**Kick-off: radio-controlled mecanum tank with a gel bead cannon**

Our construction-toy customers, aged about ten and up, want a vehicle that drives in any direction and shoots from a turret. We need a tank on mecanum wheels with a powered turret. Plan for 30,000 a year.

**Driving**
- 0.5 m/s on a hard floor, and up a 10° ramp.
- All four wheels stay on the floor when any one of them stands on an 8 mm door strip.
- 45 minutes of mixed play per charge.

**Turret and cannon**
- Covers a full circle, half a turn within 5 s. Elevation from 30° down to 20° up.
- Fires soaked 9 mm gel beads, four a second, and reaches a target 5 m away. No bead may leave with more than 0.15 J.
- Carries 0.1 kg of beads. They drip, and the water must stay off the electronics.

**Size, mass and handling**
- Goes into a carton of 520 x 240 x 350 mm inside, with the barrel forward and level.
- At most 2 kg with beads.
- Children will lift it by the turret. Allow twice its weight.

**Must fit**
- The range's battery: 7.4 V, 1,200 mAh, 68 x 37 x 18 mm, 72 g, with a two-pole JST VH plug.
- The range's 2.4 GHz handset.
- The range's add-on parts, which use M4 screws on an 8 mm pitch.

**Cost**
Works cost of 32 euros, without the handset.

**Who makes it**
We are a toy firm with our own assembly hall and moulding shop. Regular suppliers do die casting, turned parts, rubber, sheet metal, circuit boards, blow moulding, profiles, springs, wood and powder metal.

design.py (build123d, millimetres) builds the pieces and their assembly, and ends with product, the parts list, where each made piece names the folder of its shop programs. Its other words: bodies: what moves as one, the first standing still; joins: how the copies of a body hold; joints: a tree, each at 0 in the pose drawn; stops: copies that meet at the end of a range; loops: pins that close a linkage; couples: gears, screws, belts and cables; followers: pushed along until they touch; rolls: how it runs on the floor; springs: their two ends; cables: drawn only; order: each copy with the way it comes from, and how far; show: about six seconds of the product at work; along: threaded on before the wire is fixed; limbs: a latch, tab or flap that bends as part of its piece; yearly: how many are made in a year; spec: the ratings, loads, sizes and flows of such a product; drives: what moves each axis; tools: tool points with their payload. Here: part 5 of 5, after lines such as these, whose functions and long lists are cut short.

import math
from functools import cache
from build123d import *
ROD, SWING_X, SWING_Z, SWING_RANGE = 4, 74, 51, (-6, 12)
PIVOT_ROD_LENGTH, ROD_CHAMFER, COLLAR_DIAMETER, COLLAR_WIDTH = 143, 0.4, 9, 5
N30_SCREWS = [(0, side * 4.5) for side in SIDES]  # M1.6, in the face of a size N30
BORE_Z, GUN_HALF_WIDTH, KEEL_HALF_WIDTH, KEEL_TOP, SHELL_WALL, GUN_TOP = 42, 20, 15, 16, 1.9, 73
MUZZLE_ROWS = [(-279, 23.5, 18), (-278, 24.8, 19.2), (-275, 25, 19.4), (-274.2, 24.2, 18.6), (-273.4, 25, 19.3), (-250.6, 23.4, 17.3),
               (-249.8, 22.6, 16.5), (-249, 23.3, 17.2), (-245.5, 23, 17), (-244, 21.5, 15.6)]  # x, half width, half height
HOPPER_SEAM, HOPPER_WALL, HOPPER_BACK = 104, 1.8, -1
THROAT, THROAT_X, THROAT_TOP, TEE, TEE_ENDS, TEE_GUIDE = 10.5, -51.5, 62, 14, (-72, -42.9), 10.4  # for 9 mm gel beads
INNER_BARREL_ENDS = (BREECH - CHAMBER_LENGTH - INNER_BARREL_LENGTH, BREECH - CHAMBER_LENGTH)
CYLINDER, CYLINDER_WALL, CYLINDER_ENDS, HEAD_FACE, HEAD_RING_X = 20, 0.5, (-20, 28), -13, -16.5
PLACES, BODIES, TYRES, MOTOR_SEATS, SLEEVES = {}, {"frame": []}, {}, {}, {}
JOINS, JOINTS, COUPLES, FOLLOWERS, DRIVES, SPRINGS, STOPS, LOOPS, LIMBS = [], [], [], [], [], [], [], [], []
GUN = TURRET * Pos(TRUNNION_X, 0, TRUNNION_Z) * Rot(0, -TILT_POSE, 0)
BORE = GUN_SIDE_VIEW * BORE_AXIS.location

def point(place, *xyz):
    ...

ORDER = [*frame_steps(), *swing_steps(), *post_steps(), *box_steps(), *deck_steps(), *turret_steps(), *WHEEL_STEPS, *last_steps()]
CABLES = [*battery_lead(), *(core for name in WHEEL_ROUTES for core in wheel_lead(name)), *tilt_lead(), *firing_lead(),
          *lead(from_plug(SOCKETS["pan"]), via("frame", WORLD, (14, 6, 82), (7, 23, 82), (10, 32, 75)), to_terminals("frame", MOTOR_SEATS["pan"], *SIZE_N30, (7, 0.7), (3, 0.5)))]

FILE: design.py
SHEET, STAINLESS, ACETAL, FILLED = "aluminium 5052-H32", "stainless steel 304", "acetal (POM)", "PA6-GF30"
ANODISED, SKY, ORANGE, GREY = "#12a5d0 anodised aluminium", "#5cc0e4 plastic", "#f7802a plastic", "#8e9392 plastic"
BLACK, CHARCOAL, WHITE, NATURAL = "#202022 plastic", "#343436 plastic", "white plastic", "#e6e2c8 plastic"
MADE = {
    "Side rail": (SHEET, ANODISED),
    "Swing plate": (SHEET, ANODISED),
    "Shock plate": (SHEET, ANODISED),
    "Front cross member": ("aluminium 6063-T6", ANODISED),
    "Rear cross member": ("aluminium 6063-T6", ANODISED),
    "Post": ("aluminium 6063-T6", ANODISED),
    "Deck": ("ABS", BLACK),
    "Left hand disc": (SHEET, ANODISED),
    "Right hand disc": (SHEET, ANODISED),
    "Hub cover": (SHEET, ANODISED),
    "Wheel coupler": ("PA6", BLACK),
    "Roller core": ("PA6", BLACK),
    "Roller tyre": ("TPU", "black rubber"),
    "Roller pin": ("cold-heading steel C10C", "nickel"),
    "Roller sleeve": ("cold-heading steel C10C", "nickel"),
    "Pivot rod": (STAINLESS, "stainless steel"),
    "Pivot bracket": ("ABS", SKY),
    "Left inner arm": ("ABS", SKY),
    "Right inner arm": ("ABS", SKY),
    "Strut cap": ("ABS", SKY),
    "Strut body": ("ABS", SKY),
    "Strut rod": ("cold-heading steel C10C", "nickel"),
    "Strut foot": ("ABS", SKY),
    "Strut spring": (STAINLESS, "stainless steel"),
    "Upper strut bush": (ACETAL, BLACK),
    "Lower strut bush": (ACETAL, BLACK),
    "Drive case": (ACETAL, SKY),
    "Drive cover": (ACETAL, SKY),
    "Motor sleeve": ("ABS", SKY),
    "Tilt case": (ACETAL, SKY),
    "Tilt cover": (ACETAL, SKY),
    "Pan case": (ACETAL, BLACK),
    "Pan cover": (ACETAL, BLACK),
    "Pan motor cap": ("TPE", BLACK),
    "Lead grommet": ("TPE", "#c8202a plastic"),
    "Long gear pin": ("cold-heading steel C10C", "nickel"),
    "Short gear pin": ("cold-heading steel C10C", "nickel"),
    "Motor pinion": (ACETAL, WHITE),
    "Pan motor pinion": (ACETAL, WHITE),
    "Small compound gear": (FILLED, NATURAL),
    "Large compound gear": (FILLED, NATURAL),
    "Wheel output gear": (FILLED, NATURAL),
    "Turret output gear": (FILLED, NATURAL),
    "Turret output shaft": (FILLED, NATURAL),
    "Turret pinion": (ACETAL, BLACK),
    "Pan gear": ("PA6", BLACK),
    "Pan stop": (FILLED, BLACK),
    "Pan retainer": ("galvanised steel DX51D", "zinc steel"),
    "Cradle": ("ABS", BLACK),
    "Tilt gear": ("PA6", BLACK),
    "Tilt arm": ("ABS", ORANGE),
    "Trunnion shaft": (STAINLESS, "stainless steel"),
    "Left shell": ("ABS", CHARCOAL),
    "Right shell": ("ABS", CHARCOAL),
    "Outer barrel": ("aluminium 6063-T6", ANODISED),
    "Barrel collar": ("ABS", ORANGE),
    "Upper muzzle": ("ABS", CHARCOAL),
    "Lower muzzle": ("ABS", CHARCOAL),
    "Upper hopper": ("ABS", CHARCOAL),
    "Lower hopper": ("ABS", CHARCOAL),
    "Hopper lid": ("ABS", ORANGE),
    "Upper chute": ("ABS", GREY),
    "Lower chute": ("ABS", GREY),
    "Chute cap": ("ABS", ORANGE),
    "Left gearbox": ("PA6", NATURAL),
    "Right gearbox": ("PA6", NATURAL),
    "Bevel pinion": (ACETAL, WHITE),
    "Bevel gear": (FILLED, NATURAL),
    "Sector gear": (FILLED, NATURAL),
    "Pawl": ("PA6", NATURAL),
    "Piston": ("PA6", NATURAL),
    "Cylinder": ("brass C260", "brass"),
    "Cylinder head": ("PA6", NATURAL),
    "Air tube": ("brass C260", "brass"),
    "Spring guide": ("PA6", NATURAL),
    "Nozzle": ("PA6", NATURAL),
    "Nozzle tip": ("silicone", "black rubber"),
    "Tappet": ("PA6", NATURAL),
    "Feed tee": ("ABS", BLACK),
    "Inner barrel": ("aluminium 6063-T6", "aluminium"),
    "Main spring": (STAINLESS, "stainless steel"),
    "Tappet spring": (STAINLESS, "stainless steel"),
    "Pawl spring": (STAINLESS, "stainless steel"),
    "Box tray": ("ABS", SKY),
    "Box lid": ("ABS", SKY),
    "Battery door": ("ABS", SKY),
    "Power button": ("ABS", SKY),
    "Main board": ("FR4", "green plastic"),
}


def forming_screw(head, diameter, length, grams):
    thread = {"male": True, "d": diameter, "pitch": -0.3 * diameter, "from": [0, 0, 0], "to": [0, 0, -length]}
    return {"bought": f"{head} thread-forming screw for plastics {diameter} x {length}", "finish": "nickel", "material": "steel", "grams": grams, "threads": [thread]}


MOTOR_180, MOTOR_N30 = (f"{size} brushed DC motor 7.4 V 14000 rpm {watts} W with knurled shaft and suppression capacitor" for size, watts in (("180", 9), ("N30", 1)))
# Screws that go into metal come with a locking patch on their threads
BOUGHT = {
    "180 motor can": {"bought": MOTOR_180, "finish": "zinc steel", "material": "steel", "grams": 30},
    "180 motor rotor": {"bought": MOTOR_180, "finish": "steel", "material": "steel", "grams": 1},
    "N30 motor can": {"bought": MOTOR_N30, "finish": "zinc steel", "material": "steel", "grams": 7,
                      "threads": [{"male": False, "d": 1.6, "pitch": 0.35, "from": [*at, 0], "to": [*at, 2.2]} for at in N30_SCREWS]},
    "N30 motor rotor": {"bought": MOTOR_N30, "finish": "steel", "material": "steel", "grams": 0.2},
    "Battery": {"bought": "lithium-ion battery pack 2S 7.4 V 1200 mAh with protection and thermistor", "finish": "blue plastic", "material": "plastic", "grams": 72},
    "Battery socket": {"bought": "JST VH socket 2 pole 10 A", "finish": "#c8202a plastic", "material": "PA6", "grams": 0.7},
    "Battery plug": {"bought": "JST VH plug 2 pole 10 A", "finish": "#c8202a plastic", "material": "PA6", "grams": 0.7},
    "Motor socket": {"bought": "JST XH socket 2 pole 3 A", "finish": "#c8202a plastic", "material": "PA6", "grams": 0.3},
    "Motor plug": {"bought": "JST XH plug 2 pole 3 A", "finish": "#c8202a plastic", "material": "PA6", "grams": 0.3},
    "Switch body": {"bought": "latching push switch 8 x 8, 30 V 0.3 A", "finish": "grey plastic", "material": "PA6", "grams": 0.8},
    "Switch stem": {"bought": "latching push switch 8 x 8, 30 V 0.3 A", "finish": "white plastic", "material": "PA6", "grams": 0.2},
    "Pump ring": {"bought": "ORING 16.5x1.5"},
    "Collar ring": {"bought": "ORING 20x1.5"},
    "Shaft collar": {"bought": "shaft collar 4 x 9 x 5, tapped M2.5", "finish": "blackened steel", "material": "steel", "grams": 1.9,
                     "threads": [{"male": False, "d": 2.5, "pitch": 0.45, "from": [COLLAR_DIAMETER / 2, 0, 0], "to": [ROD / 2, 0, 0]}]},
    "Collar screw": {"bought": "ISO4762 M2.5x4"},
    "Hub screw": forming_screw("socket head", 2.5, 8, 0.45),
    "Pan drive screw": forming_screw("button head", 4, 14, 1.8),
    "Box screw": forming_screw("button head", 3, 16, 1),
    "Pan motor screw": {"bought": "countersunk screw M1.6 x 3 (ISO 7046)", "finish": "nickel", "material": "steel", "grams": 0.05,
                        "threads": [{"male": True, "d": 1.6, "pitch": 0.35, "from": [0, 0, -0.7], "to": [0, 0, -3]}]},
    "Gearbox axle": {"bought": "ISO2338 2x24"},
    "Hinge pin": {"bought": "pin 2 x 10, grooved over its outer end (ISO 8745)", "finish": "stainless steel", "material": "stainless steel 304", "grams": 0.25},
    "Screw M3x8": {"bought": "ISO7380 M3x8", "finish": "nickel"},
    "Screw M4x10": {"bought": "ISO7380 M4x10", "finish": "nickel"},
    "Screw M4x12": {"bought": "ISO7380 M4x12", "finish": "nickel"},
    "Screw M4x16": {"bought": "ISO7380 M4x16", "finish": "nickel"},
    "Screw M4x20": {"bought": "ISO7380 M4x20", "finish": "nickel"},
    "Lock nut M4": {"bought": "ISO10511 M4", "finish": "nickel"},
    "Screw 2.2x6.5": {"bought": "TAPPING 2.2x6.5"},
    "Screw 2.2x9.5": {"bought": "TAPPING 2.2x9.5"},
    "Screw 2.2x16": {"bought": "TAPPING 2.2x16"},
    "Screw 2.2x19": {"bought": "TAPPING 2.2x19"},
    "Screw 2.9x9.5": {"bought": "TAPPING 2.9x9.5"},
    "Screw 2.9x13": {"bought": "TAPPING 2.9x13"},
}

product = {
    "name": "Radio-controlled mecanum tank with a gel bead cannon",
    "yearly": 30000,
    "pieces": {**{name: {"folder": name.lower().replace(" ", "_"), "material": material, "finish": finish} for name, (material, finish) in MADE.items()}, **BOUGHT},
    "bodies": BODIES,
    "joins": JOINS,
    "joints": JOINTS,
    "stops": STOPS,
    "loops": LOOPS,
    "couples": COUPLES,
    "followers": FOLLOWERS,
    "limbs": LIMBS,
    "springs": SPRINGS,
    "drives": DRIVES,
    "tools": [{"on": "Upper muzzle-1", "at": point(GUN, MUZZLE_ROWS[0][0], 0, BORE_Z), "payload_kg": 0}, {"on": "Lower hopper-1", "at": point(GUN, THROAT_X, 0, HOPPER_SEAM), "payload_kg": 0.1}],
    "rolls": {"along": [-1, 0, 0], "wheels": [[name, *tyres] for name, tyres in TYRES.items()]},
    "cables": CABLES,
    "order": ORDER,
    "show": [{"move": {"roll": 200}, "seconds": 1.2}, {"move": {"pan": 65, "tilt": 26}, "seconds": 1.5}, {"move": {"fire": 720}, "seconds": 1, "steady": True},
             {"move": {"pan": -35, "tilt": -12}, "seconds": 2.2}, {"move": {"fire": 1440}, "seconds": 1, "steady": True}],
    "spec": {"size": [470, 210, 310], "grams": 1700, "volts": 7.4, "run_hours": 0.75,
             "flows": [{"of": "air", "bar": 0.5, "in": point(BORE, 0, 0, HEAD_FACE - 4), "out": point(BORE, 0, 0, INNER_BARREL_ENDS[0] + 2), "bore": 4}]},
}
